To the design office,

We rent training equipment to vocational schools and want 150 mobile manipulators a year: a six-axis collaborative arm on a lidar-guided base. Students drive them all day in dry classrooms, and our vans move them weekly. They get knocked, and they come off the tail lift hard onto their wheels.

The arm must handle 1 kg, gripper included, with its centre of mass up to 50 mm ahead of the tool face. We need at least 500 mm of reach from the shoulder and a return to taught points within 0.2 mm. From in front of our stations, whose tops are 350 mm above the floor, it must pick parts standing 100 mm in from the edge, with a gripper 100 mm long pointing down. Our grippers fit ISO 9409-1-50-4-M6 and have M8 eight-pin plugs.

The base may be 500 mm long and 460 mm wide. With the arm folded, it must turn within an 800 mm circle. The whole robot may weigh 50 kg, since two people lift it. It should drive at 0.8 m/s, cross 8 mm door strips, and scan at least 180° across its front.

It runs on 24 V and may draw 400 W. We need two hours of lessons per charge. Our charging docks press sprung contacts against the front at 34 and 50 mm above the floor and deliver 5 A. A flat battery must come out with one hand tool, without lifting the robot.

One emergency stop must halt arm and wheels. If power fails, the arm must stay up and the base must stay put, even with the arm stretched out.

Our own workshop will exchange worn joints. An exchanged joint should not cost us a new calibration.

Regards,
Fleet manager

## Design

**What the stretched arm asks for**

The worst pose is the arm stretched level with the full load. I estimate 0.9 kg for the upper arm, 2.2 kg for the elbow, 0.4 kg for the forearm, 1.6 kg for the wrist and 0.2 kg for the flange. With their centres at 0.105, 0.245, 0.36, 0.465 and 0.56 m, and 1 kg at 0.63 m, the shoulder carries about 22 N m. The elbow carries just over 10 N m and the wrist 3 N m.

The same pose tries to tip the base, so arm and chassis are sized together.

**Shoulder height and the scanner's slot**

Links of 210 and 210.5 mm and a hand of 159 mm give 579.5 mm of reach. At a station, the downward gripper puts the wrist axis at 350 + 100 + 159 = 609 mm. With 20 mm between nose and station, the wrist is 330 mm ahead of the arm's axis.

The scanner could stand on the deck, which would save a storey of 82 mm. The shoulder would then be at 347 mm, and the wrist would have to be √(262² + 330²) = 421 mm away, just beyond the two links' 420.5 mm. 

I put the scanner in a 30 mm slot under the deck. The shoulder comes to 429 mm and the wrist distance to 376 mm. The slot's foremost posts stand about 105° to each side of straight ahead, so some 209° are clear.

**Two castors, and drive at the tail**

Driven wheels in the middle would turn in less space. But a rise under both castors would unload them unless they had soft springs, and the arm would sway on those. I put the 130 mm hub wheels in the tail, 320 mm apart, and two 63 mm castors at the nose. The nose then sweeps a radius of 145 + 205 = 350 mm. With the arm folded, the centre of mass lies behind the crossing of the wheels' diagonals, so on an uneven floor a castor lifts and not a driven wheel.

A single nose castor is simpler. With the arm upright, I estimate the centre of mass 105 mm ahead of the axle. In the castor's worst swivel position the tipping line would pass about 72 mm from it: 45 × 9.81 × 0.072 = 32 N m, which leaves 10 N m beside the arm's 22. A hard start of the shoulder takes an estimated 17 N m. With two castors the nearest tipping line is the axle itself, and some 24 N m are left.

The chassis plate is 8 mm steel. It weighs about 7 kg, and its weight lies 62 mm above the floor. Aluminium would give away over 4 kg of that ballast. Four columns of 16 mm pillars carry the arm's 12 mm aluminium plate straight down to it, so the thin deck does not take the arm's moment.

**Wheels that give only to a blow**

Each hub motor hangs in an aluminium swing arm. A spring of about 180 N, 172 mm from the pivot, holds the arm on a stop bolt. With the wheel 120 mm from the pivot, the tyre must carry 180 × 172/120 = 258 N, plus some 25 N for the wheel's own weight, before anything moves. Its normal share is about 135 N, so the base is rigid under the arm. A hard landing gets 6.5 mm of travel and then a bump stop.

For an 8 mm strip, both castors together need about 154 N of push from rest. That is 154 × 0.065/2 = 5 N m per wheel, against 5 rated and 12 peak, and a friction of about 0.57. A dusty floor may not give that, so the driver should take a run-up.

**Three sizes of joint**

Each joint is a self-contained module: frameless motor, 100:1 strain wave gear, crossed roller output bearing, brake and encoders. Shoulder, elbow and wrist shells each take two modules at right angles.

One size throughout would simplify spares. But large modules in J3 to J6 would add about 5 N m at the shoulder from their bought parts alone. That makes 27 N m, over the large gear's rating.

| Axes | Needed | Gear rated / peak | Motor × 100, before losses |
|---|---|---|---|
| J1, J2 | 22 N m (J2) | 24 / 54 N m | 50 N m |
| J3 | 10 N m | 10 / 36 N m | 25 N m |
| J4 to J6 | 3 N m | 5 / 11 N m | 10 N m |

J1 carries no weight on a level floor, but its output bearing takes the 22 N m as tilt. J3 is 1 to 2% over its rating whenever forearm and hand are stretched level, so lessons should not park it there. To cure that, 80 g must come off the wrist, 255 mm from J3: 0.08 × 9.81 × 0.255 = 0.2 N m. That leaves 9.95 of 10 N m on my estimated masses, so the finished parts must be weighed. Where the 80 g can come off has still to be worked out, since the wrist's sand-cast walls can hardly be thinner than their 4 mm.

The rear ball bearing locates each motor shaft both ways, because the wave generator pushes along it. The front one floats on a wave washer.

**Staying up without power**

A spring-applied disc brake holds at any angle, but its coil needs length in line with the motor. I use a 1.5 mm star on the shaft, caught by a pin whose solenoid stands beside the shaft. Greased bronze washers let the star slip at 29 to 48, 15 to 25 and 6 to 10 N m at the joint. That is above the loads in the table and below each gear's peak, so a stop at speed should not overload the teeth. But 10 of the small gear's 11 N m rests on an assumed friction of 0.2, and the gear's own losses add to it. The slip has to be measured, and a softer spring fitted if it is too high.

The price is lost motion. Four spokes and 100:1 allow up to 0.9° before the pin catches, which is 9 mm at the tool from the shoulder alone. The washers may slip a little further as they catch the falling arm.

**Shells, lids and sheet for 150 robots**

Die-casting tools do not suit this volume, and hollow links milled from solid would be mostly chips. The shells are sand-cast A356 with walls of 4 to 4.5 mm, and 1.5 mm of stock where modules seat. The lids are printed PA12, 2.2 mm thick. Module housings and the foot are turned from 6061. The base's skin is 1.5 mm steel, laser-cut and rolled, with the battery hatch in its open tail.

The upper arm crosses from one side of the shoulder to the other side of the elbow, and is an open channel under its lids. Ledges of 15 × 6 mm stiffen its rims. At J1's peak torque I still expect about 0.9 mm of give at the elbow.

**24 V from dock to fingertip**

400 W at 24 V is 16.7 A, and the main fuse is 20 A. Both poles of the main switch share the current over equal wires. If one pole fails, the other takes it all, which is more than a 16 A pole carries, so each is rated for 20 A at 24 V DC. Its AWG16 wires then give off 0.013 × 20² = 5.2 W per metre, which their silicone stands. Brass strips in an insulating block meet the dock, behind a diode that keeps them dead away from it.

Supply and CAN run through the hollow joints, whose bores are 8 mm at J1 and J2 and 6 mm beyond. There are no slip rings, so roll joints stop at ±360°. Ties or gripping grommets at the boards keep the twist off the terminals.

The motors, gear sets, bearings, hub wheels, castors, battery, scanner, computer, controller and handset are bought.

**Building and exchanging**

Modules are built and screwed into their shells, then the arm is joined from the foot up. The chassis grows from its plate: wheels, castors, boards, skirt, scanner, deck. The arm goes on with four M6 screws, then the battery slides in under its straps.

Dowels clock every module, link and tool face, so an exchanged joint returns to nearly the same angle. Marks on the pitch joints' seams show zero.

**Check against the brief**

- Payload 1 kg: missed by 1 to 2% at J3 with forearm and hand stretched level. Some 10° up or down, J3 only just comes to its 10 N m, and J2 takes 22 of its 24; on estimated masses neither is shown until the parts are weighed.
- Reach: met, 579.5 mm. Station pick: met, 376 of 420.5 mm used.
- Repeatability 0.2 mm: to be tested. The 19-bit output encoders resolve 0.007 mm at full reach.
- Tool face and plug: met, four M6 on a 50 mm circle and an eight-pin M8 socket.
- Size: met, about 437 × 410 mm with the handset's cord. Turning circle: met, 700 mm.
- Mass: met, 45 kg estimated.
- Speed: met, 0.93 m/s.
- 8 mm strips: to be tested for grip.
- Scan: met, about 209°. It sees one plane in the slot. Cover above and below that plane, where a station's top lies, is missed. A depth camera at the nose must give it and stop the wheels in time. Its place, its view past the arm and its lead have still to be worked out, since all three USB ports of the computer are taken, and the stopping is to be tested.
- 400 W: to be tested with arm and wheels working at once. The main fuse passes 20 × 24 = 480 W, so controller and wheel driver must be set to share what the other units leave of 400 W.
- Two hours: to be tested. 480 Wh at an estimated 200 W gives 2.4 h.
- Dock: met, with strips at 34 and 50 mm and leads for 5 A. A full charge takes at least 4 h at 5 A.
- Battery exchange: met. Three screws take one key, and the hatch comes off free. The main switch stands on its own bracket behind a window in the hatch. Fixed to the hatch, its live wires, which run free for only 120 mm, would leave the hatch hanging in the battery's way.
- Emergency stop: met. The handset's button cuts both drives and drops all eight brakes.
- Collaborative use: not shown. At 180°/s the stretched arm's tool runs at 0.58 × 3.14 = 1.8 m/s. Speed limits beside students have to be worked out, and contact forces measured against ISO/TS 15066.
- Power failure: the brakes' holding torque is met, with at least 29, 15 and 6 N m against 22, 10 and 3, and 2 × 4/0.065 = 123 N at the tyres on a level floor; the sink at the tool, and the jolt on the base when the brakes catch a stretched arm, are to be tested.
- Joint exchange without calibration: missed. A shoulder joint has two dowels, 28 and 39.5 mm from its axis, and 0.02 mm of play at each can add up to 580 × 0.02 × (1/28 + 1/39.5) = 0.7 mm at full reach, over three times the 0.2 mm allowed. The 0.02 mm of play in the joint's two round seats can turn it as far again. A fit without play at dowels and seats, from which the workshop can still pull a joint, has to be worked out. Each spare joint's encoder is zeroed against its dowels before delivery; the error then left is to be tested.
- Hard set-down and knocks: to be tested. In the van the arm can rattle through the brakes' 0.9°, so a rest for it has to be worked out.
- Known weak spot: a full-torque shoulder stop with the arm near upright can unload a wheel for an instant. I estimate a third of the energy needed to overturn the robot. The controller must hold J2 to half speed there, 90°/s, which would cut that to a twelfth: 1/3 × 1/2². The model still gives J2 180°/s everywhere.

The model that follows doesn't have five changes yet: the depth camera, the speed limits, the lighter wrist, the joints' fit without play and the arm's rest for the van. Each of them holds up its release: the first two keep people safe, and the other three are needed for your payload, your joint exchange and your weekly moves.

design.py (build123d, millimetres) builds the pieces and their assembly, and ends with product, the parts list, where each made piece names the folder of its shop programs. Part 1 of 5:

FILE: design.py
"""Six-axis 1 kg collaborative arm on a two-wheel indoor base."""

import math
from bisect import bisect
from collections import defaultdict
from dataclasses import dataclass
from functools import cache
from typing import NamedTuple

from build123d import *


# ---------------------------------------------------------------- Axes
SHOULDER_HEIGHT, UPPER_ARM, FOREARM, HAND = 187, 210, 210.5, 159
ELBOW_OFFSET = -6  # J4 lies this far beside J1
ARM_X = 5
POSE = {"J1": 0, "J2": 52.5, "J3": -94, "J4": 0, "J5": -87.5, "J6": -32}  # from straight up
TRAVEL = {"J1": 360, "J2": 125, "J3": 130, "J4": 360, "J5": 120, "J6": 360}  # each way
JOINT_SPEED, RATIO = 180, 100

# ---------------------------------------------------------------- Fits and fasteners; every thread in metal is fitted with thread locker
LEAD_IN, WASHER_T = 0.4, 0.5
BOND, SLIP, BUSH_PRESS, BALL_PRESS = 0.04, 0.02, 0.04, 0.01  # on the diameter; the bearing journals are ground to m5
PITCH = {2: 0.4, 2.5: 0.45, 3: 0.5, 4: 0.7, 5: 0.8, 6: 1, 8: 1.25, 12: 1.75}
CLEAR = {2: 2.4, 2.5: 2.9, 3: 3.4, 4: 4.5, 5: 5.5, 6: 6.6, 8: 9}
CAP_HEAD = {2: (3.8, 1.5), 2.5: (4.5, 2), 3: (5.5, 2.5), 4: (7, 3), 5: (8.5, 4), 6: (10, 5), 8: (13, 6)}  # ISO 4762: head, key
BUTTON_HEAD = {3: (5.7, 2), 4: (7.6, 2.5), 5: (9.5, 3)}  # ISO 7380
SUNK_HEAD = {4: (8.96, 2.5), 5: (11.2, 3)}  # ISO 10642
# ISO 2338 dowels: diameter, length, and the depth to which they are pressed into one piece; the other piece slips over them
SMALL_PIN, OUTPUT_PIN, CASE_PIN, FOOT_PIN = (2, 6, 4), (3, 8, 5.6), (3, 16, 3), (5, 14, 8)

# ---------------------------------------------------------------- Joint modules: z = 0 is the output face, z runs to the rear
PILOT_H, RING_SETBACK, SPIGOT_H, HEAD_SEAT, KEEPER_SEAT = 2.4, 1, 1.8, 4.2, 5.4  # output bearing
BALL_BORE, BALL_D, BALL_W, BALL_SPLIT, BALL, BALL_SHOULDER = 15, 21, 4, 17.6, 1.6, 19  # 6702 shaft bearings with C3 clearance for their tight journals
GEAR_FLANGE_T, GEAR_LIP, GEAR_PLAY, SPLINE_FIT = 2, 1.5, 0.2, 0.01  # gear case
SHAFT_END, SHAFT_SHOULDER, SHAFT_NOSE, CAM_FLATS, TUBE_BUSH_L = 14, 17.2, 1.8, 13, 6
COIL_GAP, MAGNET_OVER = 0.8, 2
STAR_T, STAR_GAP, STAR_SEAT, STAR_PLAY, STAR_HUB, STAR_SPOKES, SPOKE_ROOT, SPOKE_TIP = 1.5, 1.7, 17, 0.2, 24, 4, 5, 2
FRICTION_T, FRICTION_FLATS = 0.5, 16  # the washers on both sides of the star
CLIP_T, CLIP_SLIT, GROOVE_W = 0.5, 1.5, 0.6  # retaining rings
STAR_CLIP, CAM_CLIP = (16.3, 20), (13.4, 17)  # their groove and outer diameters
CLUTCH_BORE, CLUTCH_TURNS, CLUTCH_WAVES, CLUTCH_TRAVEL, CLUTCH_BITE = 17.4, 3, 3, 1.3, 0.2  # the star's wave spring
PLATE_T, PLATE_SPIGOT, PLATE_LIP, WAVE_WASHER_T = 4, 1.5, 0.8, 0.5  # rear plate
RETAINER_D, RETAINER_T, RETAINER_FLAT, RETAINER_PCD, RETAINER_NIP = 33.4, 0.8, 13.2, 28.8, 0.03  # the cap that clamps the rear bearing on the plate's lip
REAR_BALL_END = PLATE_LIP + BALL_W
PLATE_BOSS_H = REAR_BALL_END - RETAINER_NIP
LEAD_SLOT, LEAD_PITCH = 7, 1.7
SOLENOID_D, SOLENOID_L, SOLENOID_NOSE, ROD_D, BRAKE_STROKE = 8.5, 15, 6, 2, 2.2
ROD_OUT, ROD_GAP, ROD_PLAY = 1.65, 0.65, 0.06  # the rod's axis outside the stator, its gap to the star's spokes and its play in the solenoid
CATCH_D, CATCH_H, CATCH_GAP, CATCH_POCKET, NOSE_ROOM = 5.34, 3, 0.5, 5.4, 6.2
CODE_D, CODE_T, CODE_NECK, CODE_PITCH, CODE_THREAD, TUBE_THREAD, CODE_RELIEF = 24, 2, 16.4, 0.5, 2.2, 3, (13.2, 1.1)  # encoder rings on screwed hubs
MOTOR_CODE_Z, SHAFT_TAIL, OUTPUT_CODE_Z, TUBE_END = 6, 9, 11.4, 13.6  # from the rear plate's inner face
READER_SPACER, READER_R, READER_ARC = 5, (8.5, 19.5), 70
READER_SPOTS = [(-6, 15.5), (6, 15.5)]
COLLAR_T, TUBE_WALL = 3.5, 1
BOARD_T, BOARD_STANDOFF = 1.6, 12
DRIVE_W, DRIVE_T, DRIVE_SPAN, DRIVE_HOLE = 44, 2.4, (-16, 61), 9
DRIVE_SPOTS = [(x, y) for x in (-15, 15) for y in (-12, 12)]
TIE_AT, TIE_SPAN, TIE_HOLE = (18, 44.5), 6, 2.5  # two holes in the board for the tie that takes the roll joint's twist off the connectors
TRUNK_BUNDLE, TOOL_BUNDLE, GRIP_LIP = 4, 2.4, 0.8  # split grommets in the boards grip the bundles
# Its connectors (x, y, angle; at 0 the wires leave toward -y): supply and CAN through the pitch and the roll module, then motor, encoders and brake of each
DRIVE_PLUGS = {"J1": (-17.5, 3.8, 90), "J2": (-16, -4.4, 90), "J3": (16.5, 35.7, 90), "J4": (18, 54.2, 90), "J5": (16.5, 22.5, 90), "J6": (-18, 22.5, -90),
               "J7": (7.8, -12.3, 0), "J8": (-16.5, 35.7, -90), "J9": (-18, 54.5, -90), "J10": (-8.5, 57.3, 180)}


@dataclass(frozen=True)
class Module:
    """One size of joint module."""

    name: str
    size: int  # of the strain wave set
    rated: float
    peak: float
    spline_w: float
    spline_pcd: float
    spline_screws: tuple  # count, thread, length
    cup_l: float
    boss_d: float
    boss_t: float
    boss_bore: float
    boss_pcd: float
    boss_screws: tuple
    stator_d: float  # the circular spline has the same diameter
    stator_bore: float
    stack: float
    coil_h: float
    rim: float
    air_gap: float
    rotor_bore: float
    slots: int
    poles: int
    torque: float
    bearing_w: float
    race_d: float
    web: float
    pilot_d: float
    out_pcd: float
    out_count: int
    seat: float  # where the flange lies on the shell
    case_screws: tuple
    wall: float
    tube_d: float
    clutch: tuple  # the brake star's wave spring: strip, and N as fitted
    grams: tuple  # outer ring, inner ring, circular spline, flexspline, wave generator, stator, rotor

    body_d = property(lambda m: m.stator_d + 12)
    case_pcd = property(lambda m: m.body_d + 7)
    flange_d = property(lambda m: m.body_d + 14)
    spigot_d = property(lambda m: m.body_d - 2)
    rear_bore = property(lambda m: m.stator_d + 2)
    rear_pcd = property(lambda m: m.stator_d + 7)
    pitch_d = property(lambda m: m.size * 2.54)
    collar_d = property(lambda m: math.ceil(m.boss_pcd + 2.2 * m.boss_screws[1]))
    gear_case_d = property(lambda m: m.stator_d + 5)
    shaft_bore = property(lambda m: m.tube_d + 0.5)
    bush_d = property(lambda m: m.tube_d + 1)
    cable_bore = property(lambda m: m.tube_d - 2 * TUBE_WALL)
    brake_r = property(lambda m: m.stator_d / 2 + ROD_OUT)
    brake_spot = property(lambda m: (0, -m.brake_r))
    star_d = property(lambda m: 2 * (m.brake_r - ROD_GAP) - ROD_D)
    spline_z = property(lambda m: m.web + m.cup_l)
    web_z = property(lambda m: m.wall_z - 0.5 - m.spline_screws[2])
    front_z = property(lambda m: m.bearing_w + GEAR_FLANGE_T)
    wall_z = property(lambda m: m.spline_z + m.spline_w)
    motor_z = property(lambda m: m.wall_z + m.wall)
    shoulder_z = property(lambda m: m.motor_z + WAVE_WASHER_T)
    stack_z = property(lambda m: m.motor_z + COIL_GAP + m.coil_h)
    stack_end = property(lambda m: m.stack_z + m.stack)
    rotor_end = property(lambda m: m.stack_end + MAGNET_OVER)
    star_z = property(lambda m: m.stack_end + m.coil_h + COIL_GAP)
    clip_z = property(lambda m: m.star_z + STAR_T + FRICTION_T)
    plate_z = property(lambda m: m.star_z + STAR_T + STAR_GAP)
    end_z = property(lambda m: m.plate_z + PLATE_SPIGOT)
    shaft_end = property(lambda m: m.plate_z + SHAFT_TAIL)


# Gear sets, motors and output bearings are of catalogue types, ordered with these bores and screw circles
LARGE = Module("Large", size=17, rated=24, peak=54, spline_w=6.5, spline_pcd=54, spline_screws=(12, 3, 12), cup_l=21.4,
               boss_d=27.2, boss_t=3.6, boss_bore=11, boss_pcd=19, boss_screws=(6, 5, 12),
               stator_d=60, stator_bore=43, stack=10, coil_h=4.5, rim=1.8, air_gap=0.6, rotor_bore=33, slots=18, poles=20, torque=0.5,
               bearing_w=13, race_d=66, web=4, pilot_d=46, out_pcd=56, out_count=16, seat=23, case_screws=(12, 3, 25), wall=6, tube_d=10,
               clutch=(0.5, 115), grams=(195, 175, 75, 30, 40, 140, 54))
MEDIUM = Module("Medium", size=14, rated=10, peak=36, spline_w=6, spline_pcd=44, spline_screws=(8, 3, 12), cup_l=18.5,
                boss_d=23, boss_t=3, boss_bore=11, boss_pcd=17, boss_screws=(6, 4, 12),
                stator_d=50, stator_bore=35, stack=8, coil_h=4, rim=1.6, air_gap=0.6, rotor_bore=26, slots=18, poles=20, torque=0.25,
                bearing_w=12, race_d=56, web=3.5, pilot_d=38, out_pcd=47, out_count=10, seat=18, case_screws=(8, 3, 20), wall=6, tube_d=8,
                clutch=(0.4, 60), grams=(155, 115, 48, 18, 24, 82, 34))
SMALL = Module("Small", size=11, rated=5, peak=11, spline_w=5, spline_pcd=35, spline_screws=(6, 2.5, 10), cup_l=17.2,
               boss_d=17.5, boss_t=2.4, boss_bore=8, boss_pcd=13, boss_screws=(6, 2.5, 10),
               stator_d=40, stator_bore=25.5, stack=8, coil_h=3.6, rim=1.5, air_gap=0.4, rotor_bore=17, slots=12, poles=14, torque=0.1,
               bearing_w=10, race_d=46, web=2, pilot_d=28, out_pcd=36, out_count=8, seat=18, case_screws=(6, 3, 20), wall=5, tube_d=8,
               clutch=(0.3, 25), grams=(108, 68, 24, 10, 14, 62, 22))
MODULES = (LARGE, MEDIUM, SMALL)

# ---------------------------------------------------------------- Arm shells
CAST_WALL, LINK_WALL, LID_WALL, STOCK, DRAFT, SEAM, JOINT_GAP = 4, 4.5, 2.2, 1.5, 1.5, 0.3, 0.5
PITCH_FACE, RING_T, FLOOR_T, THIN_FLOOR = 18, 8, 4.5, 2.5
LUG_D, LUG_H, LID_FOOT, LID_WELL, LID_POST = 7, 6, 2, 4.6, 7.6
J1_FACE, J4_FACE, J6_FACE = 161, 129.5, 118  # output faces, from the pitch axis of their shell
J2_FACE, J3_FACE, J5_FACE = -PITCH_FACE - LARGE.seat, ELBOW_OFFSET + PITCH_FACE + MEDIUM.seat, PITCH_FACE + SMALL.seat
ZERO_MARK, ZERO_MARK_IN = (2.5, 1.25), 3  # diameter and depth of the dots on both sides of a pitch joint's seam, and their distance from it
ROUND = 0.552  # fullness of a circle

# Sections along a link: z, half width, back y, widest y, front y, fullness of back and front
SHOULDER_ROWS = ((0, 48, -60, -24, 8, 0.8, 0.72), (12, 48, -60, -24, 8, 0.8, 0.72), (56, 48, -60, -24, 8, 0.8, 0.66),
                 (67, 48, -59, -20, 16, 0.78, 0.62), (76, 49, -57, -12, 33, 0.72, 0.58), (86, 49, -53, -5, 45, 0.64, ROUND),
                 (100, 49, -49, 0, 49, ROUND, ROUND), (158, 49, -49, 0, 49, ROUND, ROUND))
ELBOW_ROWS = ((0, 43, -54, -22, 12, 0.76, 0.72), (12, 43, -54, -22, 12, 0.76, 0.72), (46, 41, -53, -20, 12, 0.76, 0.68),
              (56, 40, -51, -16, 21, 0.72, 0.62), (65, 39, -47, -9, 32, 0.66, 0.58), (79, 38, -41, -3, 38, 0.58, ROUND),
              (92, 38, -38, 0, 38, ROUND, ROUND), (130.5, 38, -38, 0, 38, ROUND, ROUND))
WRIST_ROWS = ((0, 38, -50, -20, 12, 0.8, 0.75), (12, 38, -50, -20, 12, 0.8, 0.75), (38, 38, -50, -19, 12, 0.8, 0.72),
              (47, 38, -49, -15, 21, 0.78, 0.64), (56, 38, -47, -9, 32, 0.74, 0.58), (70, 38, -42, -3, 38, 0.64, ROUND),
              (86, 38, -38, 0, 38, ROUND, ROUND), (119, 38, -38, 0, 38, ROUND, ROUND))
UPPER_ROWS = ((0, 48, -61, -42, -21, 0.75, 0.6), (12, 48, -61, -42, -21, 0.75, 0.6), (54, 48, -61, -43, -20, 0.75, ROUND),
              (80, 47, -61, -43, -12, 0.75, ROUND), (94, 45, -61, -38, 2, 0.72, ROUND), (104, 44, -59, -22, 24, 0.68, 0.6),
              (113, 44, -53, 8, 42, 0.66, 0.7), (123, 43, -36, 24, 48, 0.62, 0.72), (135, 42, -4, 30, 49, ROUND, 0.74),
              (150, 42, 12, 31, 49, ROUND, 0.75), (166, 42, 15, 31, 49, ROUND, 0.75), (198, 43, 15, 31, 49, 0.6, 0.75),
              (UPPER_ARM, 43, 15, 31, 49, 0.6, 0.75))
FORE_ROWS = ((-STOCK, 38, -38, 0, 38, ROUND, ROUND), (8, 38, -38, 0, 38, ROUND, ROUND), (14, 36, -34, 3, 42, ROUND, 0.58),
             (20, 35, -18, 18, 47, 0.48, 0.64), (26, 36, 8, 29, 51, ROUND, 0.68), (34, 37, 20, 35, 53, ROUND, 0.7),
             (70, 38, 21, 36, 53, 0.6, 0.7), (FOREARM - J4_FACE, 38, 21, 36, 53, 0.6, 0.7))


class Casing(NamedTuple):
    """A shell for two modules: the pitch module lies along y with its output at +y, the roll module along z, the lid at -y."""

    rows: tuple
    pitch: Module
    roll: Module
    roll_face: float
    rim: float
    lid_end: float
    lid_corner: float
    lid_screws: tuple  # x, z

    mouth = property(lambda c: c.rows[-1][0] - STOCK)
    barrel_r = property(lambda c: c.rows[0][1] - 1)
    roll_seat = property(lambda c: c.roll_face - c.roll.seat)


SHOULDER = Casing(SHOULDER_ROWS, LARGE, LARGE, J1_FACE, -28, 84, 14, ((0, -41), (-41, 58), (41, 58)))
ELBOW = Casing(ELBOW_ROWS, MEDIUM, SMALL, J4_FACE, -26, 89, 26, ((0, -36), (-34, 44), (34, 44)))
WRIST = Casing(WRIST_ROWS, SMALL, SMALL, J6_FACE, -23, 76, 10, ((-31, 46), (31, 46)))


class Cup(NamedTuple):
    """The end of a link that covers a pitch module's bearing and is screwed to its output. side: where its lid is, along y."""

    module: Module
    z: float
    floor: float
    side: int
    r: float
    lid_span: tuple
    lid_screws: tuple  # x, z; the last two go into lugs, the others into the floor

    rim = property(lambda c: c.floor + c.side * FLOOR_T)
    depth = property(lambda c: c.module.seat - 2 * JOINT_GAP)
    mouth = property(lambda c: c.floor - c.side * c.depth)


J2_CUP = Cup(LARGE, 0, J2_FACE, -1, 47, (-56, 130), ((-25, -33), (25, -33), (-41, 69), (41, 69)))
J3_CUP = Cup(MEDIUM, UPPER_ARM, J3_FACE, 1, 42, (98, 261), ((-22, 238), (22, 238), (-35, 146), (35, 146)))
J5_CUP = Cup(SMALL, FOREARM - J4_FACE, J5_FACE, 1, 37, (4, 127), ((0, 112), (-29, 36), (29, 36)))
LEDGE_W, LEDGE_FILLET = 15, 12  # stiffen the rims of the upper arm's two open sides
CAP_Z, CAP_TOP, CAP_BACK, CAP_CORNER, CAP_BEAM = 9, 36, 25, 24, 17  # the forearm's upper lid
SILL_Y, SILL_Z = 36, 19  # under the side lid's tip
CAP_SCREWS = [(0, -29), (-28, -7), (28, -7)]

FOOT_D, FOOT_RIM, FOOT_TOP_D, FOOT_H, FOOT_PCD, FOOT_PAD, FOOT_POCKET = 124, 1.5, 102, 23, 110, 4, 12
FOOT_ROOM_D, FOOT_ROOM_H, FOOT_BOSS_D, TROUGH_D, TROUGH_Z, FOOT_PIN_PCD = 84, 17, 66, 88, 20, 100
INLET_Z, INLET_X, INLET_FACE = 10, 54, 18
LAMP_TOP, LAMP_TOP_D, LAMP_BORE, LAMP_SPIGOT = 30, 99, 91, 2
LIGHT_R, LIGHT_GAP, LIGHT_PCD, LIGHT_WAY = (33.5, 43.5), 40, 77, 7  # ring-light board
LIGHT_PLUG = 118

CARRIER_D, CARRIER_H, CARRIER_ROOM, CARRIER_LIP, CARRIER_LIP_Z = 76, 34, 68, 52, 27
TOOL_D, TOOL_T, TOOL_PCD, TOOL_RECESS, TOOL_RECESS_H, TOOL_DOWEL = 63, 9, 50, 31.5, 6, 6  # ISO 9409-1-50-4-M6
TOOL_Z, TOOL_SCREW_PCD, TOOL_SCREW_SUNK = HAND - J6_FACE - TOOL_T, 57, 2.5
BUTTON_Z, BUTTON_ANGLE, BUTTON_SEAT, BUTTON_D, BUTTON_L = 18, 60, 37, 12, 14
SOCKET_D, SOCKET_PITCH, SOCKET_L, SOCKET_OUT, SOCKET_NUT, SOCKET_NUT_T = 10, 0.75, 12, 3.5, 12, 2.5
COUPLING_D, COUPLING_PITCH, COUPLING_L, INSERT_D, INSERT_KEY = 8, 1, 7, 5.4, 0.9  # M8 A female receptacle, IEC 61076-2-104
TOOL_BOARD_D, TOOL_BOARD_PCD, TOOL_BOARD_HOLE, TOOL_SPACER = 50, 44, 8, 6
TOOL_PLUGS = {"J1": (0, 19, 0), "J2": (0, -10, 0), "J3": (-12, 7, 90), "J4": (12, 7, -90)}
TOOL_PINS = ["TOOL_24V", "DI_1", "DI_2", "DO_1", "DO_2", "AI_1", "AI_2", "GND"]

# ---------------------------------------------------------------- Base
NOSE_R, TAIL_X, TAIL_R, SKIN_INSET, SKIN_T, SKIN_SEAM = 205, 220, 45, 3, 1.5, 0.2
HATCH_W, HATCH_GAP, HATCH_SCREW_YS = 270, 0.8, (-80, 0, 80)  # battery hatch in the tail
FUSE_ANGLE, FUSE_Z, FUSE_WINDOW, FUSE_COVER, FUSE_SCREW_ARC, FUSE_CORNER = -39, 108, (26, 60), (35, 70), 30.5, 4  # in the skirt's far side: degrees and height
SKIN_R = NOSE_R - SKIN_INSET
CHASSIS_Z, CHASSIS_T, CHASSIS_INSET = 58, 8, 6
PILLAR_D, PILLAR_L, TOMMY_D, TOMMY_ZS, SHEET_T = 16, 79, 5, (40, 58), 3
BAY_Z = CHASSIS_Z + CHASSIS_T
SLOT_Z = BAY_Z + PILLAR_L + SHEET_T
DECK_Z = SLOT_Z + PILLAR_L + SHEET_T
SKIRT_Z, BAND_Z = 23, 178
PILLAR_SPOTS = [(-58, -79), (-58, 79), (90, -109), (90, 109)]
POST_D, POST_ANGLE, POST_X = 8, 67.5, 170
TAB_W, TAB_T, SKIRT_TAB, SHORT_TAB = 16, 4, 12, 7  # the last two from the wall to the hole
SKIRT_TAB_ANGLES, SKIRT_TAB_X, SKIRT_TAB_Y = (16, 57), 41, 148
SLIT_W, SLIT_Z, SLIT_LEAN, SLIT_FIRST, SLIT_STEP, SLIT_LENGTHS = 2.5, 55, 6, 70, 6, (34, 40, 46, 52)
GRILLE_ANGLE, GRILLE_Z, GRILLE_W, GRILLE_H, GRILLE_HOLE, GRILLE_PITCH = 42, 84, 28, 54, 2, 4
CONTACT_W, CONTACT_H, CONTACT_T, CONTACT_ZS, CONTACT_SCREWS, CONTACT_GAP = 50, 7, 10, (34, 50), 36, 0.3
BEZEL, BEZEL_Z = (62, 29, 6), sum(CONTACT_ZS) / 2  # the insulating face round both contacts
CONTACT_X = -SKIN_R - 0.5
BLOCK_W, BLOCK_T, BLOCK_FOOT, BLOCK_Z, SLEEVE_D = 64, 5, 26, 27, 4.5  # contact block
EYE_Y, EYE_Z, EYE_D, EYE_X = 10, 73, 7, -192  # docking receiver
RECEIVER = (14, 34, 14)  # its body
PINHOLE, PINHOLE_D = (24, 95), 3  # in the skirt above it
SWITCH_Y, SWITCH_Z = -84, 105  # main switch, upright behind a window in the hatch
SWITCH_BRACKET, SWITCH_SPOTS = (30, 22, 60), [(-15, -9), (-15, 9)]  # width, foot and height of its bracket, and the bracket's screws
ADAPTER_L, ADAPTER_W, ADAPTER_T, ADAPTER_CORNER, ADAPTER_EDGE = 222, 292, 12, 2, 0.5
ADAPTER_SCREWS = [(-23, -110), (-23, 110)]
ARM_Z = DECK_Z + ADAPTER_T

# Running gear: the driven wheels stand in the tail's corners and carry 61% of the robot, two castors carry the nose
WHEEL_D, WHEEL_W, WHEEL_X, WHEEL_Y, RIM_D, AXLE_D, AXLE_FLATS, AXLE_END, WHEEL_BRAKE_D = 130, 40, 145, 160, 110, 12, 10, 97, 58
SWING_L, SWING_TAIL = 120, 52  # from the axle forward to the pivot and back to the spring
PIVOT_X, PIVOT_Z, PIVOT_D, PIVOT_L, PIVOT_PLAY, BUSH_D, BUSH_L = WHEEL_X - SWING_L, 36, 10, 16, 0.3, 14, 14
SWING_Y, SWING_T, SWING_H, SWING_HUB, DROPOUT_W, DROPOUT_R = 115, PIVOT_L - PIVOT_PLAY, 16, 21, AXLE_FLATS + 0.1, 3
PIVOT_BLOCK, PIVOT_SCREWS, PIVOT_PIN_L = (30, 20, 34), 20, 50  # a bushed block on each side of the arm takes the moment of the overhung wheel
PIVOT_PRESS, PIVOT_TAPER = 0.03, 1  # the pin is ground to s6 in the arm and to f7 in the sintered bushes, which close to H7 in their blocks
# 180 N hold each swing arm on its stop bolt until the tyre carries 285 N, twice its share: the base is rigid under the arm, and gives only to a blow
SPRING_X, SPRING_D, SPRING_WIRE, SPRING_COILS, SPRING_L, SPRING_FREE = WHEEL_X + SWING_TAIL, 15, 2.2, 19, 64, 94
GUIDE_D, GUIDE_BORE, GUIDE_RIM_D, GUIDE_RIM_T, GUIDE_ROOF = 20, 16, 26, 4, 12
STOP_BOLT_D, STOP_BOLT_L, STOP_BOLT_WAY = 8, SWING_H + SPRING_L, 10
GUIDE_THREAD, STOP_BOLT_END, STOP_BOLT_HEAD = 6, 11, (13, 5.5, 4)  # ISO 7379: thread and its length; head, its height and key
CASTOR_SPOTS, CASTOR_WELL = [(-125, -72), (-125, 72)], 86  # the castors reach up through wells in the chassis plate to a bridge
CASTOR_D = 63  # wheel diameter
CASTOR_W = 22  # tread width
CASTOR_H = 82  # total height, floor to plate top
CASTOR_PL = 60  # plate length
CASTOR_PW = 60  # plate width
CASTOR_PT = 2  # plate thickness
CASTOR_HX = 48  # bolt holes apart, along the plate's length
CASTOR_HY = 48  # bolt holes apart, along its width
CASTOR_HOLE = 5.5  # bolt hole
CASTOR_OFF = 22  # axle behind the swivel axis
CASTOR_HUB = 25  # hub length, between the fork's legs
CASTOR_AXLE = 6  # axle bolt
CASTOR_T = 2  # fork sheet thickness
CASTOR_RACE = 40  # diameter of the swivel bearing
CASTOR_RH = 8  # height of the swivel bearing
BRIDGE, BRIDGE_X, BRIDGE_T, BRIDGE_EAR, BRIDGE_SPACER = (102, 204, 8), -120, 5, 18, (5.3, 10, CASTOR_H - BAY_Z)
BRIDGE_TOP = CASTOR_H + BRIDGE_T
BRIDGE_SPOTS = [(x, side * y) for x, y in ((-163, 40), (-88, 38), (-88, 106)) for side in (-1, 1)]

# Equipment in the base
BATTERY, BATTERY_X, STRAP_W, STRAP_T, STRAP_FOOT, STRAP_XS = (170, 130, 70), 70, 20, 1.5, 18, (35, 120)
BATTERY_PLAY, HANDLE, HANDLE_BAR, HANDLE_Z = 1, (34, 100), 8, 52
PAD, PAD_FITTED = (46, 15, 3), 2
END_STOP_W, END_STOP_H, END_STOP_FOOT, END_STOP_SPOTS = 50, 20, 17, [(-11, -15), (-11, 15)]
POWER_BOARD, POWER_AT, POWER_STANDOFF = (98, 160), (BRIDGE_X, 14), 6
POWER_SPOTS = [(x, y) for x in (-45, 45) for y in (-76, 0, 76)]
POWER_PLUGS = {"J1": (-17, 26, 90), "J2": (-3, 44, 0), "J3": (-38, 14, 0), "J4": (40, 29, 90), "J5": (22, -62, 90), "J6": (40, 13, -90),
               "J7": (-14, -6, 90), "J8": (-24, -6, 90), "J9": (40, -12, -90)}
DRIVER, DRIVER_X, DRIVER_EAR = (70, 110, 30), -5, 10
LIDAR_X, LIDAR_D, LIDAR_H, LIDAR_PCD = -125, 56, 36, 44
LIDAR_WAY, LIDAR_WAY_X = (66, 20), 50  # half of it is a notch in the band's far side, through which the lidar comes out
LEAD_WAYS, LEAD_WAY_D = [(-148, -6), (-17, -100), (-17, 100)], 22  # to the charging contacts and the wheel driver
SPEAKER, SPEAKER_DEEP, SPEAKER_HOLES, SPEAKER_R, SPEAKER_Z = 40, 18, 32, 194, 92
BRACKET_W, BRACKET_FOOT, BRACKET_WINDOW, BRACKET_SPOTS = 44, 34, 35, [(-27, 12), (-12, 17.5)]
TRUNK, TRUNK_D, GROMMET_LIP = (160, 95), 36, 2
MOUNT_W, MOUNT_H, MOUNT_INSET, MOUNT_STEM = 13, 4, 9, 7  # cable tie mounts
LANES = (("left", -1, 54), ("right", 1, 54), ("USB", 1, 40), ("battery", 1, 26))  # bundles along the battery: side and height
COIL = ((88, -28, 24), (91, -41, 24), (74, -50, 26), (60, -58, 30), (55, -71, 33))  # spare length of the arm cable: where each turn ends, and its radius

# Main switch: a two-pole snap-in rocker 31 x 25
ROCKER_SWITCH_L = 31  # rim length, in front of the panel
ROCKER_SWITCH_W = 25  # rim width
ROCKER_SWITCH_RIM = 2.2  # rim thickness
ROCKER_SWITCH_CUT_L = 28.5  # cut-out length
ROCKER_SWITCH_CUT_W = 22  # cut-out width
ROCKER_SWITCH_PANEL_MIN = 0.8  # thinnest panel
ROCKER_SWITCH_PANEL_MAX = 3  # thickest panel
ROCKER_SWITCH_DEPTH = 17  # body depth behind the panel's front, without the tabs
ROCKER_SWITCH_TILT = 8  # tilt of the rocker to either side
ROCKER_SWITCH_TAB_W = 6.3  # width of the push-on tabs
ROCKER_SWITCH_TAB_L = 9  # length of the tabs
ROCKER_SWITCH_TABS = [[0, -5.5], [0, 5.5], [10, -5.5], [10, 5.5]]  # tabs' places, x and y

CASE_X, CASE_W, CASE_L, CASE_H, CASE_BEND, PANEL_T = 160, 97, 286, 74, 5, 3
CASE_WINDOW, CASE_WINDOW_Z, PANEL_ZS, CASE_FEET_Y = (136, 46), 38, (15, 56), 110
CASE_WAY, CASE_WAY_SIZE = (-80, 56), (64, 18)  # for the router's leads
PORT_XS, PORT_Z, PORT_SCREWS, PORT_CUT = (-19, 28), 38, 27, (16, 8)
COMPUTER, COMPUTER_Y, COMPUTER_HOLES = (80, 90, 46), -10, (66, 76)
CONTROLLER, CONTROLLER_AT, CONTROLLER_FINS = (128, 180, 47), (145, -45), 23
CONTROLLER_HOLES = [(x, y) for x in (-10, 40) for y in (-70, 70)]
END_PLATE_SUNK, END_PLATE_HOLES, SIDE_SCREW_Z = 0.6, [(3, 36), (52, 27)], 36
AERIAL_JACK, SIDE_JACK, JACK_L = (45, 21), (-83, 33), 7  # SMA jacks in the controller's end plate and far side
ROUTER, ROUTER_Y, ROUTER_Z, ROUTER_HOLES, AERIAL_X, AERIAL_SPAN, AERIAL_L = (17, 108, 60), -80, 38, 70, 6, 120, 142
ROOF_MOUNTS = {"computer LAN": (-30, 10), "controller LAN": (-9, 10), "router": (8, -10), "router plug": (30, 40)}  # under the case's roof
HANDSET, HANDSET_AT, HANDSET_SCREW, HANDSET_RELIEF, STOP_CONE = (126, 48, 21), (64, -181), (-38, 17), 34, (21, 17, 10)
STOP_X, KEY_SPOTS = (HANDSET[0] - HANDSET[1]) / 2, [(x, y) for x in (-40, -17.5, 5) for y in (-12.5, 12.5)]
# Two magnets in the handset's back hold it on the steel deck, and two screw heads in its recesses keep it from sliding
MAGNET, MAGNET_SPOTS, PEG_RECESS, PEG_SPOTS = (12, 3), [(-45, 0), (45, 0)], (9, 5.5), [(-28, 0), (28, 0)]

# ================================================================ Features
UP, DOWN = (Align.CENTER, Align.CENTER, Align.MIN), (Align.CENTER, Align.CENTER, Align.MAX)
FLIP = Rot(180, 0, 0)


class Holes(NamedTuple):
    """Like holes that go into a face. kind: drill, ream and tap go through; blind is tapped and pin reamed to its depth; flat is a counterbore; sink a countersink;
    spot a drill's point."""

    face: Plane
    spots: list
    d: float
    depth: float
    kind: str = "drill"
    fine: float = 0

    pitch = property(lambda h: h.fine or PITCH[h.d])

    def places(self, lift=0):
        return [self.face.location * Pos(x, y, lift) for x, y in self.spots]


def top(z):
    return Plane.XY.offset(z)


def under(z):
    """A face that looks down; its y runs along -y."""
    return Plane((0, 0, z), (1, 0, 0), (0, 0, -1))


def flank(y, side, z=0):
    """A face that looks along y; its y runs along z."""
    return Plane((0, y, z), (-side, 0, 0), (0, side, 0))


def radial(r, angle, z):
    """A face that looks away from the z axis; its y runs along z."""
    c, s = math.cos(math.radians(angle)), math.sin(math.radians(angle))
    return Plane((r * c, r * s, z), (-s, c, 0), (c, s, 0))


def circle_of(pcd, count, start=0):
    return [(pcd / 2 * math.cos(a), pcd / 2 * math.sin(a)) for a in (math.radians(start + 360 * k / count) for k in range(count))]


def grid_of(dx, dy, at=(0, 0)):
    return sorted({(at[0] + i * dx / 2, at[1] + j * dy / 2) for i in (-1, 1) for j in (-1, 1)})


def drill(*patterns):
    """Cuts hole patterns in the part that is being built."""
    for holes in patterns:
        with Locations(*holes.places()):
            if holes.kind == "sink":
                Cone(holes.d / 2 - holes.depth, holes.d / 2, holes.depth, align=DOWN, mode=Mode.SUBTRACT)
            elif holes.kind == "spot":
                Cylinder(holes.d / 2, holes.depth - 0.3 * holes.d, align=DOWN, mode=Mode.SUBTRACT)
                with Locations((0, 0, -holes.depth)):
                    Cone(0, holes.d / 2, 0.3 * holes.d, align=UP, mode=Mode.SUBTRACT)
            else:
                Cylinder(holes.d / 2, holes.depth, align=DOWN, mode=Mode.SUBTRACT)
            if holes.kind == "blind":
                Cylinder((holes.d - holes.pitch) / 2, holes.depth + 3 * holes.pitch, align=DOWN, mode=Mode.SUBTRACT)
            if holes.kind == "pin":
                Cylinder(round(holes.d) / 2 - 0.1, holes.depth + 1, align=DOWN, mode=Mode.SUBTRACT)


def pin_seat(face, spots, pin):
    return Holes(face, spots, pin[0], pin[2], "pin")


def pin_hole(face, spots, pin, depth, kind="ream"):
    return Holes(face, spots, pin[0] + SLIP, depth, kind)


def below(spots):
    """The same spots on a face that looks down."""
    return [(x, -y) for x, y in spots]


def boss(d, z0, z1, on=Plane.XY, spots=((0, 0),), mode=Mode.ADD):
    """Cylinders between two heights over a plane, in the part that is being built."""
    with Locations(*[on.location * Pos(x, y, min(z0, z1)) for x, y in spots]):
        Cylinder(d / 2, abs(z1 - z0), align=UP, mode=mode)


def bore(d, z0, z1, on=Plane.XY, spots=((0, 0),)):
    boss(d, z0, z1, on, spots, Mode.SUBTRACT)


def chamfered(profile):
    """Corners (r, z) of a turned profile that is given as (diameter, z) or (diameter, z, chamfer)."""
    corners, points = [Vector(p[0] / 2, p[1]) for p in profile], []
    for k, p in enumerate(profile):
        neighbours = (corners[k - 1], corners[(k + 1) % len(profile)])
        points += [corners[k] + (n - corners[k]).normalized() * p[2] for n in neighbours] if len(p) > 2 else [corners[k]]
    return [(p.X, p.Y) for p in points]


def turned(profile):
    """The half section of a round piece, to revolve about z."""
    with BuildSketch(Plane.XZ) as section:
        with BuildLine():
            Polyline(*chamfered(profile), close=True)
        make_face()
    return section.sketch


def ring_profile(inner, outer, z0, z1, edge=0.2):
    return [(inner, z0, edge), (outer, z0, edge), (outer, z1, edge), (inner, z1, edge)]


def bent(line, thickness, radius):
    """The section of a strip that is bent along a middle line."""
    with BuildSketch() as section:
        with BuildLine():
            middle = FilletPolyline(*line, radius=radius + thickness / 2)
        trace(middle.edges(), thickness)
    return section.sketch


def row_at(rows, z):
    """A link's section at z, on curves that pass through its rows and never overshoot them."""
    z = min(max(z, rows[0][0]), rows[-1][0])
    k = min(bisect([row[0] for row in rows], z), len(rows) - 1) - 1
    h = rows[k + 1][0] - rows[k][0]
    t = (z - rows[k][0]) / h

    def rate(j, i):
        return (rows[j + 1][i] - rows[j][i]) / (rows[j + 1][0] - rows[j][0]) if 0 <= j < len(rows) - 1 else 0

    def slope(j, i):
        p, q = rate(j - 1, i), rate(j, i)
        return 2 * p * q / (p + q) if p * q > 0 else 0

    return [(1 - t) ** 2 * ((1 + 2 * t) * rows[k][i] + t * h * slope(k, i)) + t * t * ((3 - 2 * t) * rows[k + 1][i] + (t - 1) * h * slope(k + 1, i))
            for i in range(1, 7)]


def half_section(rows, z, wall, side):
    """The two curves of one side of a link's section, a wall's thickness under its skin."""
    _, _, mid, _, k0, k1 = row_at(rows, z)
    near = [(row_at(rows, z + wall * math.sin(a)), wall * math.cos(a)) for a in map(math.radians, range(-80, 81, 5))]
    x = side * min(row[0] - inset for row, inset in near)
    y0, y1 = max(row[1] + inset for row, inset in near), min(row[3] - inset for row, inset in near)
    return [Edge.make_bezier((0, y0, z), (k0 * x, y0, z), (x, mid + k0 * (y0 - mid), z), (x, mid, z)),
            Edge.make_bezier((x, mid, z), (x, mid + k1 * (y1 - mid), z), (k1 * x, y1, z), (0, y1, z))]


@cache
def limb(rows, wall=0, ends=(0,)):
    """A link's skin, or the room a wall under it: a loft through its rows, rounded about a pitch axis at the given ends."""
    z0, z1, steps = rows[0][0], rows[-1][0], 4 * len(rows)
    heights = [z0 + (z1 - z0) * k / steps for k in range(steps + 1)]
    with BuildPart() as link:
        loft([Face(Wire(half_section(rows, z, wall, 1) + half_section(rows, z, wall, -1))) for z in heights])
        for end in ends:
            back, front = half_section(rows, rows[end][0], wall, -1 if end else 1)
            revolve(Face(Wire([back, front, Edge.make_line(front @ 1, back @ 0)])), Axis((0, 0, rows[end][0]), (0, 1, 0)), 180)
    return link.part


# ================================================================ Standard parts
@cache
def make_screw(standard, d, length):
    head, key = {"ISO4762": CAP_HEAD, "ISO7380": BUTTON_HEAD, "ISO10642": SUNK_HEAD}[standard][d]
    crown = {"ISO4762": [(d, 0), (head, 0), (head, d, d / 10), (0, d)],
             "ISO7380": [(d, 0), (head, 0), (head, 0.08 * d), (0.85 * head, 0.3 * d), (0.5 * head, 0.55 * d), (0, 0.55 * d)],
             "ISO10642": [(d, (d - head) / 2), (head, 0), (0, 0)]}[standard]
    with BuildPart() as screw:
        revolve(turned([(0, -length), (d, -length, 0.12 * d), *crown]), Axis.Z)
        with BuildSketch(top(crown[-1][1])):
            RegularPolygon(key / 2, 6, major_radius=False)
        extrude(amount=-0.45 * d, mode=Mode.SUBTRACT)
    return screw.part


@cache
def make_set_screw(d, length):
    with BuildPart() as screw:
        revolve(turned([(0, -length), (d, -length, 0.12 * d), (d, 0, 0.12 * d), (0, 0)]), Axis.Z)
        with BuildSketch():
            RegularPolygon(d / 4, 6, major_radius=False)
        extrude(amount=-d / 2, mode=Mode.SUBTRACT)
    return screw.part


@cache
def make_nut(d, flats, height):
    with BuildPart() as nut:
        with BuildSketch():
            RegularPolygon(flats / 2, 6, major_radius=False)
        extrude(amount=height)
        Hole(d / 2)
    return nut.part


@cache
def make_standoff(d, flats, height, stud):
    with BuildPart() as standoff:
        with BuildSketch():
            RegularPolygon(flats / 2, 6, major_radius=False)
        extrude(amount=height)
        boss(d, -stud, 0)
        bore(d, max(height - 6, 1), height)
    return standoff.part


@cache
def make_ring(inner, outer, height):
    """Spacers, bushes and washers."""
    with BuildPart() as ring:
        Cylinder(outer / 2, height, align=UP)
        Hole(inner / 2)
    return ring.part


@cache
def make_ball_ring(outer):
    with BuildPart() as ring:
        add(make_ring(BALL_SPLIT, BALL_D, BALL_W) if outer else make_ring(BALL_BORE, BALL_SPLIT - 0.1, BALL_W))
        with Locations((0, 0, BALL_W / 2)):
            Torus(BALL_SPLIT / 2, BALL / 2 + 0.05 * outer, mode=Mode.SUBTRACT if outer else Mode.ADD)
    return ring.part


@cache
def make_retaining_ring(groove, outer):
    with BuildPart() as ring:
        add(make_ring(groove, outer, CLIP_T))
        Box(outer, CLIP_SLIT, CLIP_T, align=(Align.MIN, Align.CENTER, Align.MIN), mode=Mode.SUBTRACT)
    return ring.part


@cache
def make_dowel(d, length):
    with BuildPart() as pin:
        revolve(turned([(0, 0), (d, 0, 0.1 * d), (d, length, 0.1 * d), (0, length)]), Axis.Z)
    return pin.part


def groove(d, z, width):
    """Cuts a groove down to d, from z upward, in the round part that is being built."""
    with BuildSketch(top(z)) as ring:
        Circle(d / 2 + 2)
        Circle(d / 2, mode=Mode.SUBTRACT)
    extrude(ring.sketch, width, mode=Mode.SUBTRACT)


# ================================================================ Joint modules
def output_spots(m):
    return circle_of(m.out_pcd, m.out_count, 180 / m.out_count)


def case_spots(m):
    return circle_of(m.case_pcd, m.case_screws[0], 180 / m.case_screws[0])


def keeper_spots(m):
    """Two screws keep the gear unit on the housing until the module is in its shell."""
    return circle_of(m.case_pcd, 2)


def output_pin(m, side=1):
    """The dowel that clocks a link on the output, and so ties it to the encoder's zero."""
    return [(side * m.out_pcd / 2, 0)]


def case_pin(m, side=1):
    """The dowel that runs from the output bearing through gear case and housing into the shell."""
    return [(side * x, y) for x, y in circle_of(m.case_pcd, 1, 360 / m.case_screws[0])]


def rear_pin(m):
    return circle_of(m.rear_pcd, 1, 120)


def spline_spots(m):
    return circle_of(m.spline_pcd, m.spline_screws[0])


def boss_spots(m):
    return circle_of(m.boss_pcd, m.boss_screws[0])


def rear_spots(m):
    return circle_of(m.rear_pcd, 3, 60)


def race(m, play):
    """The V in which the crossed rollers run."""
    middle = (m.bearing_w - 1) / 2
    return [(m.race_d + play, middle - 2), (m.race_d + 4 + play, middle), (m.race_d + play, middle + 2)]


@cache
def make_output_outer_ring(m):
    recess = m.bearing_w - SPIGOT_H - 0.2
    with BuildPart() as ring:
        revolve(turned([(m.flange_d, RING_SETBACK, LEAD_IN), (m.race_d + 0.1, RING_SETBACK), *race(m, 0.1), (m.race_d + 0.1, recess),
                        (m.spigot_d, recess), (m.spigot_d, m.bearing_w, LEAD_IN), (m.flange_d, m.bearing_w, LEAD_IN)]), Axis.Z)
        bore(m.race_d + 4, RING_SETBACK, RING_SETBACK + 1.2)  # seat of the lip seal
        for spots, seat in ((case_spots(m), HEAD_SEAT), (keeper_spots(m), KEEPER_SEAT)):
            drill(Holes(under(0), spots, CLEAR[3], m.bearing_w), Holes(under(0), spots, 6, seat, "flat"))
        drill(pin_seat(top(m.bearing_w), case_pin(m), CASE_PIN))
    return ring.part


def output_ring_holes(m):
    return [Holes(under(0), output_spots(m), 3, m.bearing_w - SPIGOT_H - 0.7, "tap"),
            Holes(top(m.web), boss_spots(m), m.boss_screws[1], m.web + PILOT_H, "tap"), pin_seat(under(0), output_pin(m), OUTPUT_PIN)]


@cache
def make_output_inner_ring(m):
    """The inner ring is the output flange; the flexspline's closed end lies in its recess."""
    back, recess = m.bearing_w - SPIGOT_H - 0.7, m.pitch_d + 2
    with BuildPart() as ring:
        revolve(turned([(m.boss_bore, -PILOT_H, LEAD_IN), (m.pilot_d - SLIP, -PILOT_H, LEAD_IN), (m.pilot_d - SLIP, 0), (m.race_d, 0), *race(m, 0),
                        (m.race_d, back), (recess, back), (recess, m.web - 0.8), (m.boss_d, m.web - 0.8), (m.boss_d, m.web),
                        (m.boss_bore, m.web, LEAD_IN)]), Axis.Z)
        drill(*output_ring_holes(m))
    return ring.part


@cache
def make_lip_seal(m):
    with BuildPart() as seal:
        revolve(turned([(m.race_d + 4, 0), (m.race_d + 4, 1.2), (m.race_d + 2.6, 1.2), (m.race_d + 2.2, 0.6), (m.race_d, 1.1), (m.race_d, 0.6),
                        (m.race_d + 1.6, 0)]), Axis.Z)
    return seal.part


def spline_holes(m):
    return Holes(under(m.spline_z), spline_spots(m), m.spline_screws[1], m.spline_w, "tap")


@cache
def make_circular_spline(m):
    with BuildPart() as ring:
        revolve(turned(ring_profile(1.002 * m.pitch_d, m.stator_d - SPLINE_FIT, m.spline_z, m.wall_z, 0.3)), Axis.Z)  # 202 fine teeth, drawn smooth
        drill(spline_holes(m))
    return ring.part


@cache
def make_flexspline(m):
    outer, t = 0.993 * m.pitch_d, 0.012 * m.pitch_d  # 200 fine teeth, drawn smooth
    with BuildPart() as cup:
        revolve(turned([(m.boss_bore, m.web), (m.boss_d, m.web), (m.boss_d, m.web + t), (outer - t, m.web + t, 3 * t), (outer - t, m.spline_z - t),
                        (outer, m.spline_z), (outer, m.wall_z - 0.5), (outer - 3 * t, m.wall_z - 0.5), (outer - 3 * t, m.web + 2 * t, 2.5 * t),
                        (m.boss_d, m.web + 2 * t), (m.boss_d, m.web + m.boss_t), (m.boss_bore, m.web + m.boss_t, LEAD_IN)]), Axis.Z)
        drill(Holes(under(m.web), boss_spots(m), CLEAR[m.boss_screws[1]], m.boss_t))
    return cup.part


@cache
def make_wave_generator(m):
    """A hollow cam in its thin ball bearing, ordered with two flats in its bore."""
    with BuildPart() as cam:
        revolve(turned(ring_profile(SHAFT_END, 0.953 * m.pitch_d, m.spline_z, m.wall_z - 0.5)), Axis.Z)  # slightly oval, drawn round
        with Locations((0, 0, m.spline_z + LEAD_IN)), PolarLocations(CAM_FLATS / 2 + 0.55, 2):
            Box(1, 6, m.spline_w - 0.5 - 2 * LEAD_IN, align=UP)
        for z in (m.spline_z - 1, m.wall_z - 1.5):
            revolve(turned(ring_profile(0.76 * m.pitch_d, 0.88 * m.pitch_d, z, z + 2)), Axis.Z, mode=Mode.SUBTRACT)  # between the races
    return cam.part


@cache
def make_stator(m):
    with BuildPart() as stack:
        boss(m.stator_d, m.stack_z, m.stack_end)
        bore(m.stator_bore, m.stack_z, m.stack_end)
        with Locations((0, 0, m.stack_z)), PolarLocations(m.stator_bore / 2, m.slots, 180 / m.slots):
            Box(2.4, 1.2, m.stack, align=UP, mode=Mode.SUBTRACT)
    return stack.part


@cache
def make_windings(m):
    """End windings, and the three phase leads as far as the back of the rear plate."""
    outer = m.stator_d - 2 * m.rim
    with BuildPart() as coils:
        for z, crest in ((m.stack_z - m.coil_h, m.stack_z - m.coil_h), (m.stack_end, m.stack_end + m.coil_h)):
            revolve(turned(ring_profile(m.stator_bore + 2.6, outer, z, z + m.coil_h, 0.8)), Axis.Z)
            with Locations((0, 0, crest)), PolarLocations(outer / 2, m.slots, 180 / m.slots):
                Box(outer - m.stator_bore, 0.8, m.coil_h, mode=Mode.SUBTRACT)
        with Locations((outer / 2 - 1, 0, m.stack_end + 1)):
            Box((m.rear_pcd - outer) / 2 + 1.9, 5, 1.6, align=(Align.MIN, Align.CENTER, Align.MIN))
        boss(1.4, m.stack_end + 2, m.plate_z + PLATE_T, spots=[(m.rear_pcd / 2, y) for y in (-LEAD_PITCH, 0, LEAD_PITCH)])
    return coils.part


@cache
def make_rotor(m):
    outer, z0, z1 = m.stator_bore - 2 * m.air_gap, m.stack_z - MAGNET_OVER, m.rotor_end
    with BuildPart() as rotor:
        revolve(turned([(m.rotor_bore, z0, LEAD_IN), (outer, z0), (outer, z1), (m.rotor_bore, z1)]), Axis.Z)
        with Locations((0, 0, z0)), PolarLocations(outer / 2, m.poles):
            Box(4, 0.5, z1 - z0, align=UP, mode=Mode.SUBTRACT)  # between the magnets
    return rotor.part


def gear_case_profile(m):
    front, lip, way = m.bearing_w - SPIGOT_H, m.spline_z + GEAR_LIP, math.ceil(m.pitch_d + 2)
    outside = [(m.spigot_d - SPLINE_FIT, front, LEAD_IN), (m.spigot_d - SPLINE_FIT, m.bearing_w), (m.flange_d, m.bearing_w, 0.2), (m.flange_d, m.front_z, 0.2),
               (m.gear_case_d, m.front_z), (m.gear_case_d, lip, LEAD_IN)]
    return outside + [(m.stator_d, lip, 0.3), (m.stator_d, m.spline_z), (way, m.spline_z), (way, m.web_z), (m.stator_d + 1, m.web_z), (m.stator_d + 1, front, LEAD_IN)]


def gear_case_holes(m):
    return [Holes(under(m.bearing_w), case_spots(m) + keeper_spots(m), CLEAR[3], GEAR_FLANGE_T), pin_hole(under(m.bearing_w), below(case_pin(m)), CASE_PIN, GEAR_FLANGE_T),
            Holes(under(m.web_z), spline_spots(m), CLEAR[m.spline_screws[1]], m.spline_z - m.web_z)]

@cache
def make_gear_case(m):
    """Joins circular spline and output bearing, so that the relaxed flexspline is meshed in view and the wave generator goes in last."""
    with BuildPart() as case:
        revolve(turned(gear_case_profile(m)), Axis.Z)
        drill(*gear_case_holes(m))
    return case.part


def housing_profile(m, stock=0):
    """stock is left in the ball bearing's seat, which is finished in one chucking with the circular spline's."""
    relief, ball, room = m.stator_d - 2 * (m.rim - COIL_GAP), m.motor_z - BALL_W, m.gear_case_d + GEAR_PLAY
    wall, step = m.wall_z + GEAR_PLAY, m.spline_z + GEAR_LIP + GEAR_PLAY
    outside = [(m.flange_d - 0.2, m.front_z, 0.2), (m.flange_d - 0.2, m.seat, LEAD_IN), (m.body_d - SLIP, m.seat), (m.body_d - SLIP, m.seat + RING_T),
               (m.body_d - 0.4, m.seat + RING_T + 1), (m.body_d - 0.4, m.end_z, LEAD_IN)]
    motor_side = [(m.rear_bore, m.end_z, LEAD_IN), (m.rear_bore, m.stack_end), (m.stator_d + BOND, m.stack_end, LEAD_IN), (m.stator_d + BOND, m.stack_z),
                  (relief, m.stack_z), (relief, m.motor_z), (BALL_D - stock, m.motor_z, LEAD_IN + stock / 2), (BALL_D - stock, ball), (BALL_SHOULDER, ball)]
    gear_side = [(BALL_SHOULDER, wall), (m.stator_d, wall), (m.stator_d, step, LEAD_IN), (room, step), (room, m.front_z, LEAD_IN)]
    return outside + motor_side + gear_side


def housing_holes(m):
    front, rear, flange = under(m.front_z), top(m.end_z), m.seat - m.front_z
    return [Holes(front, case_spots(m), CLEAR[3], flange), Holes(front, keeper_spots(m), 3, flange, "tap"), pin_hole(front, below(case_pin(m)), CASE_PIN, flange),
            Holes(rear, rear_spots(m), 2.5, 6.5, "blind"), pin_seat(rear, rear_pin(m), SMALL_PIN)]


@cache
def make_housing(m):
    with BuildPart() as housing:
        revolve(turned(housing_profile(m)), Axis.Z)
        drill(*housing_holes(m))
        bore(CATCH_POCKET, m.stack_end + 0.5, m.end_z, spots=[m.brake_spot])  # guides the brake's catch and takes the star's blow off the solenoid's rod
        bore(NOSE_ROOM, m.plate_z, m.end_z, spots=[m.brake_spot])
        with Locations((m.rear_pcd / 2, 0, m.stack_end + 0.5)):
            Box(10, LEAD_SLOT, 20, align=UP, mode=Mode.SUBTRACT)
    return housing.part


def ground_seats(m):
    """Diameter, start and end of the seats of the wave generator and the two ball bearings, which are ground in one holding."""
    cam, journal, front = SHAFT_END + BALL_PRESS, BALL_BORE + BALL_PRESS, m.wall_z - 0.5
    return (cam, m.spline_z - SHAFT_NOSE, front), (journal, front, m.shoulder_z), (journal, m.plate_z + PLATE_LIP, m.shaft_end - CODE_THREAD - CODE_RELIEF[1])


def shaft_grooves(m):
    """Diameter, start and width: for the wave generator's retaining ring, the star's, and behind the encoder's thread."""
    return (CAM_CLIP[0], m.spline_z - CLIP_T, GROOVE_W), (STAR_CLIP[0], m.clip_z + CLIP_T - GROOVE_W, GROOVE_W), (CODE_RELIEF[0], ground_seats(m)[2][2], CODE_RELIEF[1])


def shaft_flats(m):
    """Width across, start and end of the flats that drive the wave generator and the friction washers."""
    return (CAM_FLATS, *ground_seats(m)[0][1:]), (FRICTION_FLATS, m.star_z - 2 * FRICTION_T, m.plate_z + PLATE_LIP)


def motor_shaft_profile(m, stock=0):
    """stock is left on the seats for grinding."""
    (cam, nose, front), _, (journal, seat, rear) = ((d + stock, z0, z1) for d, z0, z1 in ground_seats(m))
    collar, rotor, bush = m.shoulder_z + COIL_GAP, m.stack_z - MAGNET_OVER, m.shaft_end - TUBE_BUSH_L
    spring_seat = [(m.rotor_bore - BOND, m.rotor_end, 0.5), (STAR_SEAT - BOND, m.rotor_end)] if m.rotor_bore > STAR_SEAT else []
    return [(m.shaft_bore, nose, 0.5), (cam, nose, LEAD_IN + stock / 2), (cam, front), (journal, front, 0.2), (journal, m.shoulder_z),
            (SHAFT_SHOULDER, m.shoulder_z), (SHAFT_SHOULDER, collar), (m.rotor_bore + 2, collar), (m.rotor_bore + 2, rotor),
            (m.rotor_bore - BOND, rotor), *spring_seat, (STAR_SEAT - BOND, seat), (journal, seat), (journal, rear, 0.2),
            (SHAFT_END, rear), (SHAFT_END, m.shaft_end, 0.3), (m.bush_d, m.shaft_end, 0.3), (m.bush_d, bush), (m.shaft_bore, bush)]


@cache
def make_motor_shaft(m):
    with BuildPart() as shaft:
        revolve(turned(motor_shaft_profile(m)), Axis.Z)
        for sizes in shaft_grooves(m):
            groove(*sizes)
        for across, z0, z1 in shaft_flats(m):
            with Locations((0, 0, z0)), PolarLocations(across / 2 + 2, 2):
                Box(4, across, z1 - z0, align=UP, mode=Mode.SUBTRACT)
    return shaft.part


@cache
def make_brake_star(m):
    """A wave spring clamps it between two friction washers. The spokes taper, so that they are light and spring when they are caught at speed."""
    with BuildPart() as star:
        with BuildSketch() as outline:
            Circle(STAR_HUB / 2)
            with PolarLocations(0, STAR_SPOKES):
                Polygon((STAR_HUB / 2 - 1, -SPOKE_ROOT / 2), (m.star_d / 2, -SPOKE_TIP / 2), (m.star_d / 2, SPOKE_TIP / 2), (STAR_HUB / 2 - 1, SPOKE_ROOT / 2), align=None)
            fillet([v for v in outline.vertices() if math.hypot(v.X, v.Y) < STAR_HUB / 2 + 1], 2)
        extrude(amount=STAR_T)
        Hole((STAR_SEAT + STAR_PLAY) / 2)
    return star.part


@cache
def make_friction_washer():
    """Greased bronze, keyed to the shaft. At a friction of 0.12 to 0.2 the joints slip at 29 to 48, 15 to 25 and 6 to 10 N m: over rated, under peak."""
    with BuildPart() as washer:
        Cylinder(STAR_HUB / 2, FRICTION_T, align=UP)
        with BuildSketch():
            Circle((STAR_SEAT + STAR_PLAY) / 2)
            Rectangle(FRICTION_FLATS + STAR_PLAY, STAR_HUB, mode=Mode.INTERSECT)
        extrude(amount=FRICTION_T, mode=Mode.SUBTRACT)
    return washer.part


@cache
def make_clutch_spring(m):
    """Crest-to-crest wave spring, drawn a little into its seat and into the washer that it presses."""
    strip, half_wave, slope = m.clutch[0], 180 / CLUTCH_WAVES, CLUTCH_BORE / 5
    rise = (m.star_z - FRICTION_T - m.rotor_end + 2 * CLUTCH_BITE) / CLUTCH_TURNS
    line = [(-STAR_HUB / 2, strip / 2), (-slope, strip / 2), (slope, rise - strip / 2), (STAR_HUB / 2, rise - strip / 2)]
    with BuildPart() as ramp:
        extrude(Plane.YZ * bent(line, strip, 8), STAR_HUB)
        with BuildSketch(Plane.XZ.rotated((0, 0, -half_wave / 2))):
            with Locations((CLUTCH_BORE / 2, 0)):
                Rectangle((STAR_HUB - CLUTCH_BORE) / 2, 4 * rise, align=(Align.MIN, Align.CENTER))
        revolve(axis=Axis.Z, revolution_arc=half_wave, mode=Mode.INTERSECT)
    flanks = ramp.part, ramp.part.mirror(Plane.XZ)
    with BuildPart() as spring:
        add([Pos(0, 0, turn * rise) * Rot(0, 0, k * half_wave) * flanks[(turn + k) % 2] for turn in range(CLUTCH_TURNS) for k in range(2 * CLUTCH_WAVES)])
    return spring.part


RETAINER_SPOTS = circle_of(RETAINER_PCD, 3, 30)


def rear_plate_profile(m):
    return [(BALL_SHOULDER, 0, 0.2), (m.rear_bore - SLIP, 0, LEAD_IN), (m.rear_bore - SLIP, PLATE_SPIGOT), (m.body_d - 0.4, PLATE_SPIGOT), (m.body_d - 0.4, PLATE_T, 0.2),
            (RETAINER_D, PLATE_T), (RETAINER_D, PLATE_BOSS_H), (BALL_D, PLATE_BOSS_H, LEAD_IN), (BALL_D, PLATE_LIP), (BALL_SHOULDER, PLATE_LIP)]


def rear_plate_holes(m):
    face = top(PLATE_T)
    return [Holes(face, rear_spots(m), 2.7, PLATE_T - PLATE_SPIGOT), Holes(face, [m.brake_spot], SOLENOID_NOSE, PLATE_T, "tap", 0.5),
            Holes(face, READER_SPOTS, 2, PLATE_T, "tap"), Holes(top(PLATE_BOSS_H), RETAINER_SPOTS, 2, PLATE_BOSS_H, "tap"),
            Holes(face, DRIVE_SPOTS, 2.5, PLATE_T, "tap"), pin_hole(face, rear_pin(m), SMALL_PIN, PLATE_T - PLATE_SPIGOT)]


@cache
def make_rear_plate(m):
    with BuildPart() as plate:
        revolve(turned(rear_plate_profile(m)), Axis.Z)
        drill(*rear_plate_holes(m))
        with BuildSketch():
            with Locations((m.rear_pcd / 2 + LEAD_SLOT / 2, 0)):
                SlotCenterToCenter(LEAD_SLOT, LEAD_SLOT)
        extrude(amount=PLATE_T, mode=Mode.SUBTRACT)
        with Locations((0, RETAINER_FLAT, PLATE_T)):
            Box(RETAINER_D, RETAINER_D, PLATE_T, align=(Align.CENTER, Align.MIN, Align.MIN), mode=Mode.SUBTRACT)  # room for the reader's spacers
    return plate.part
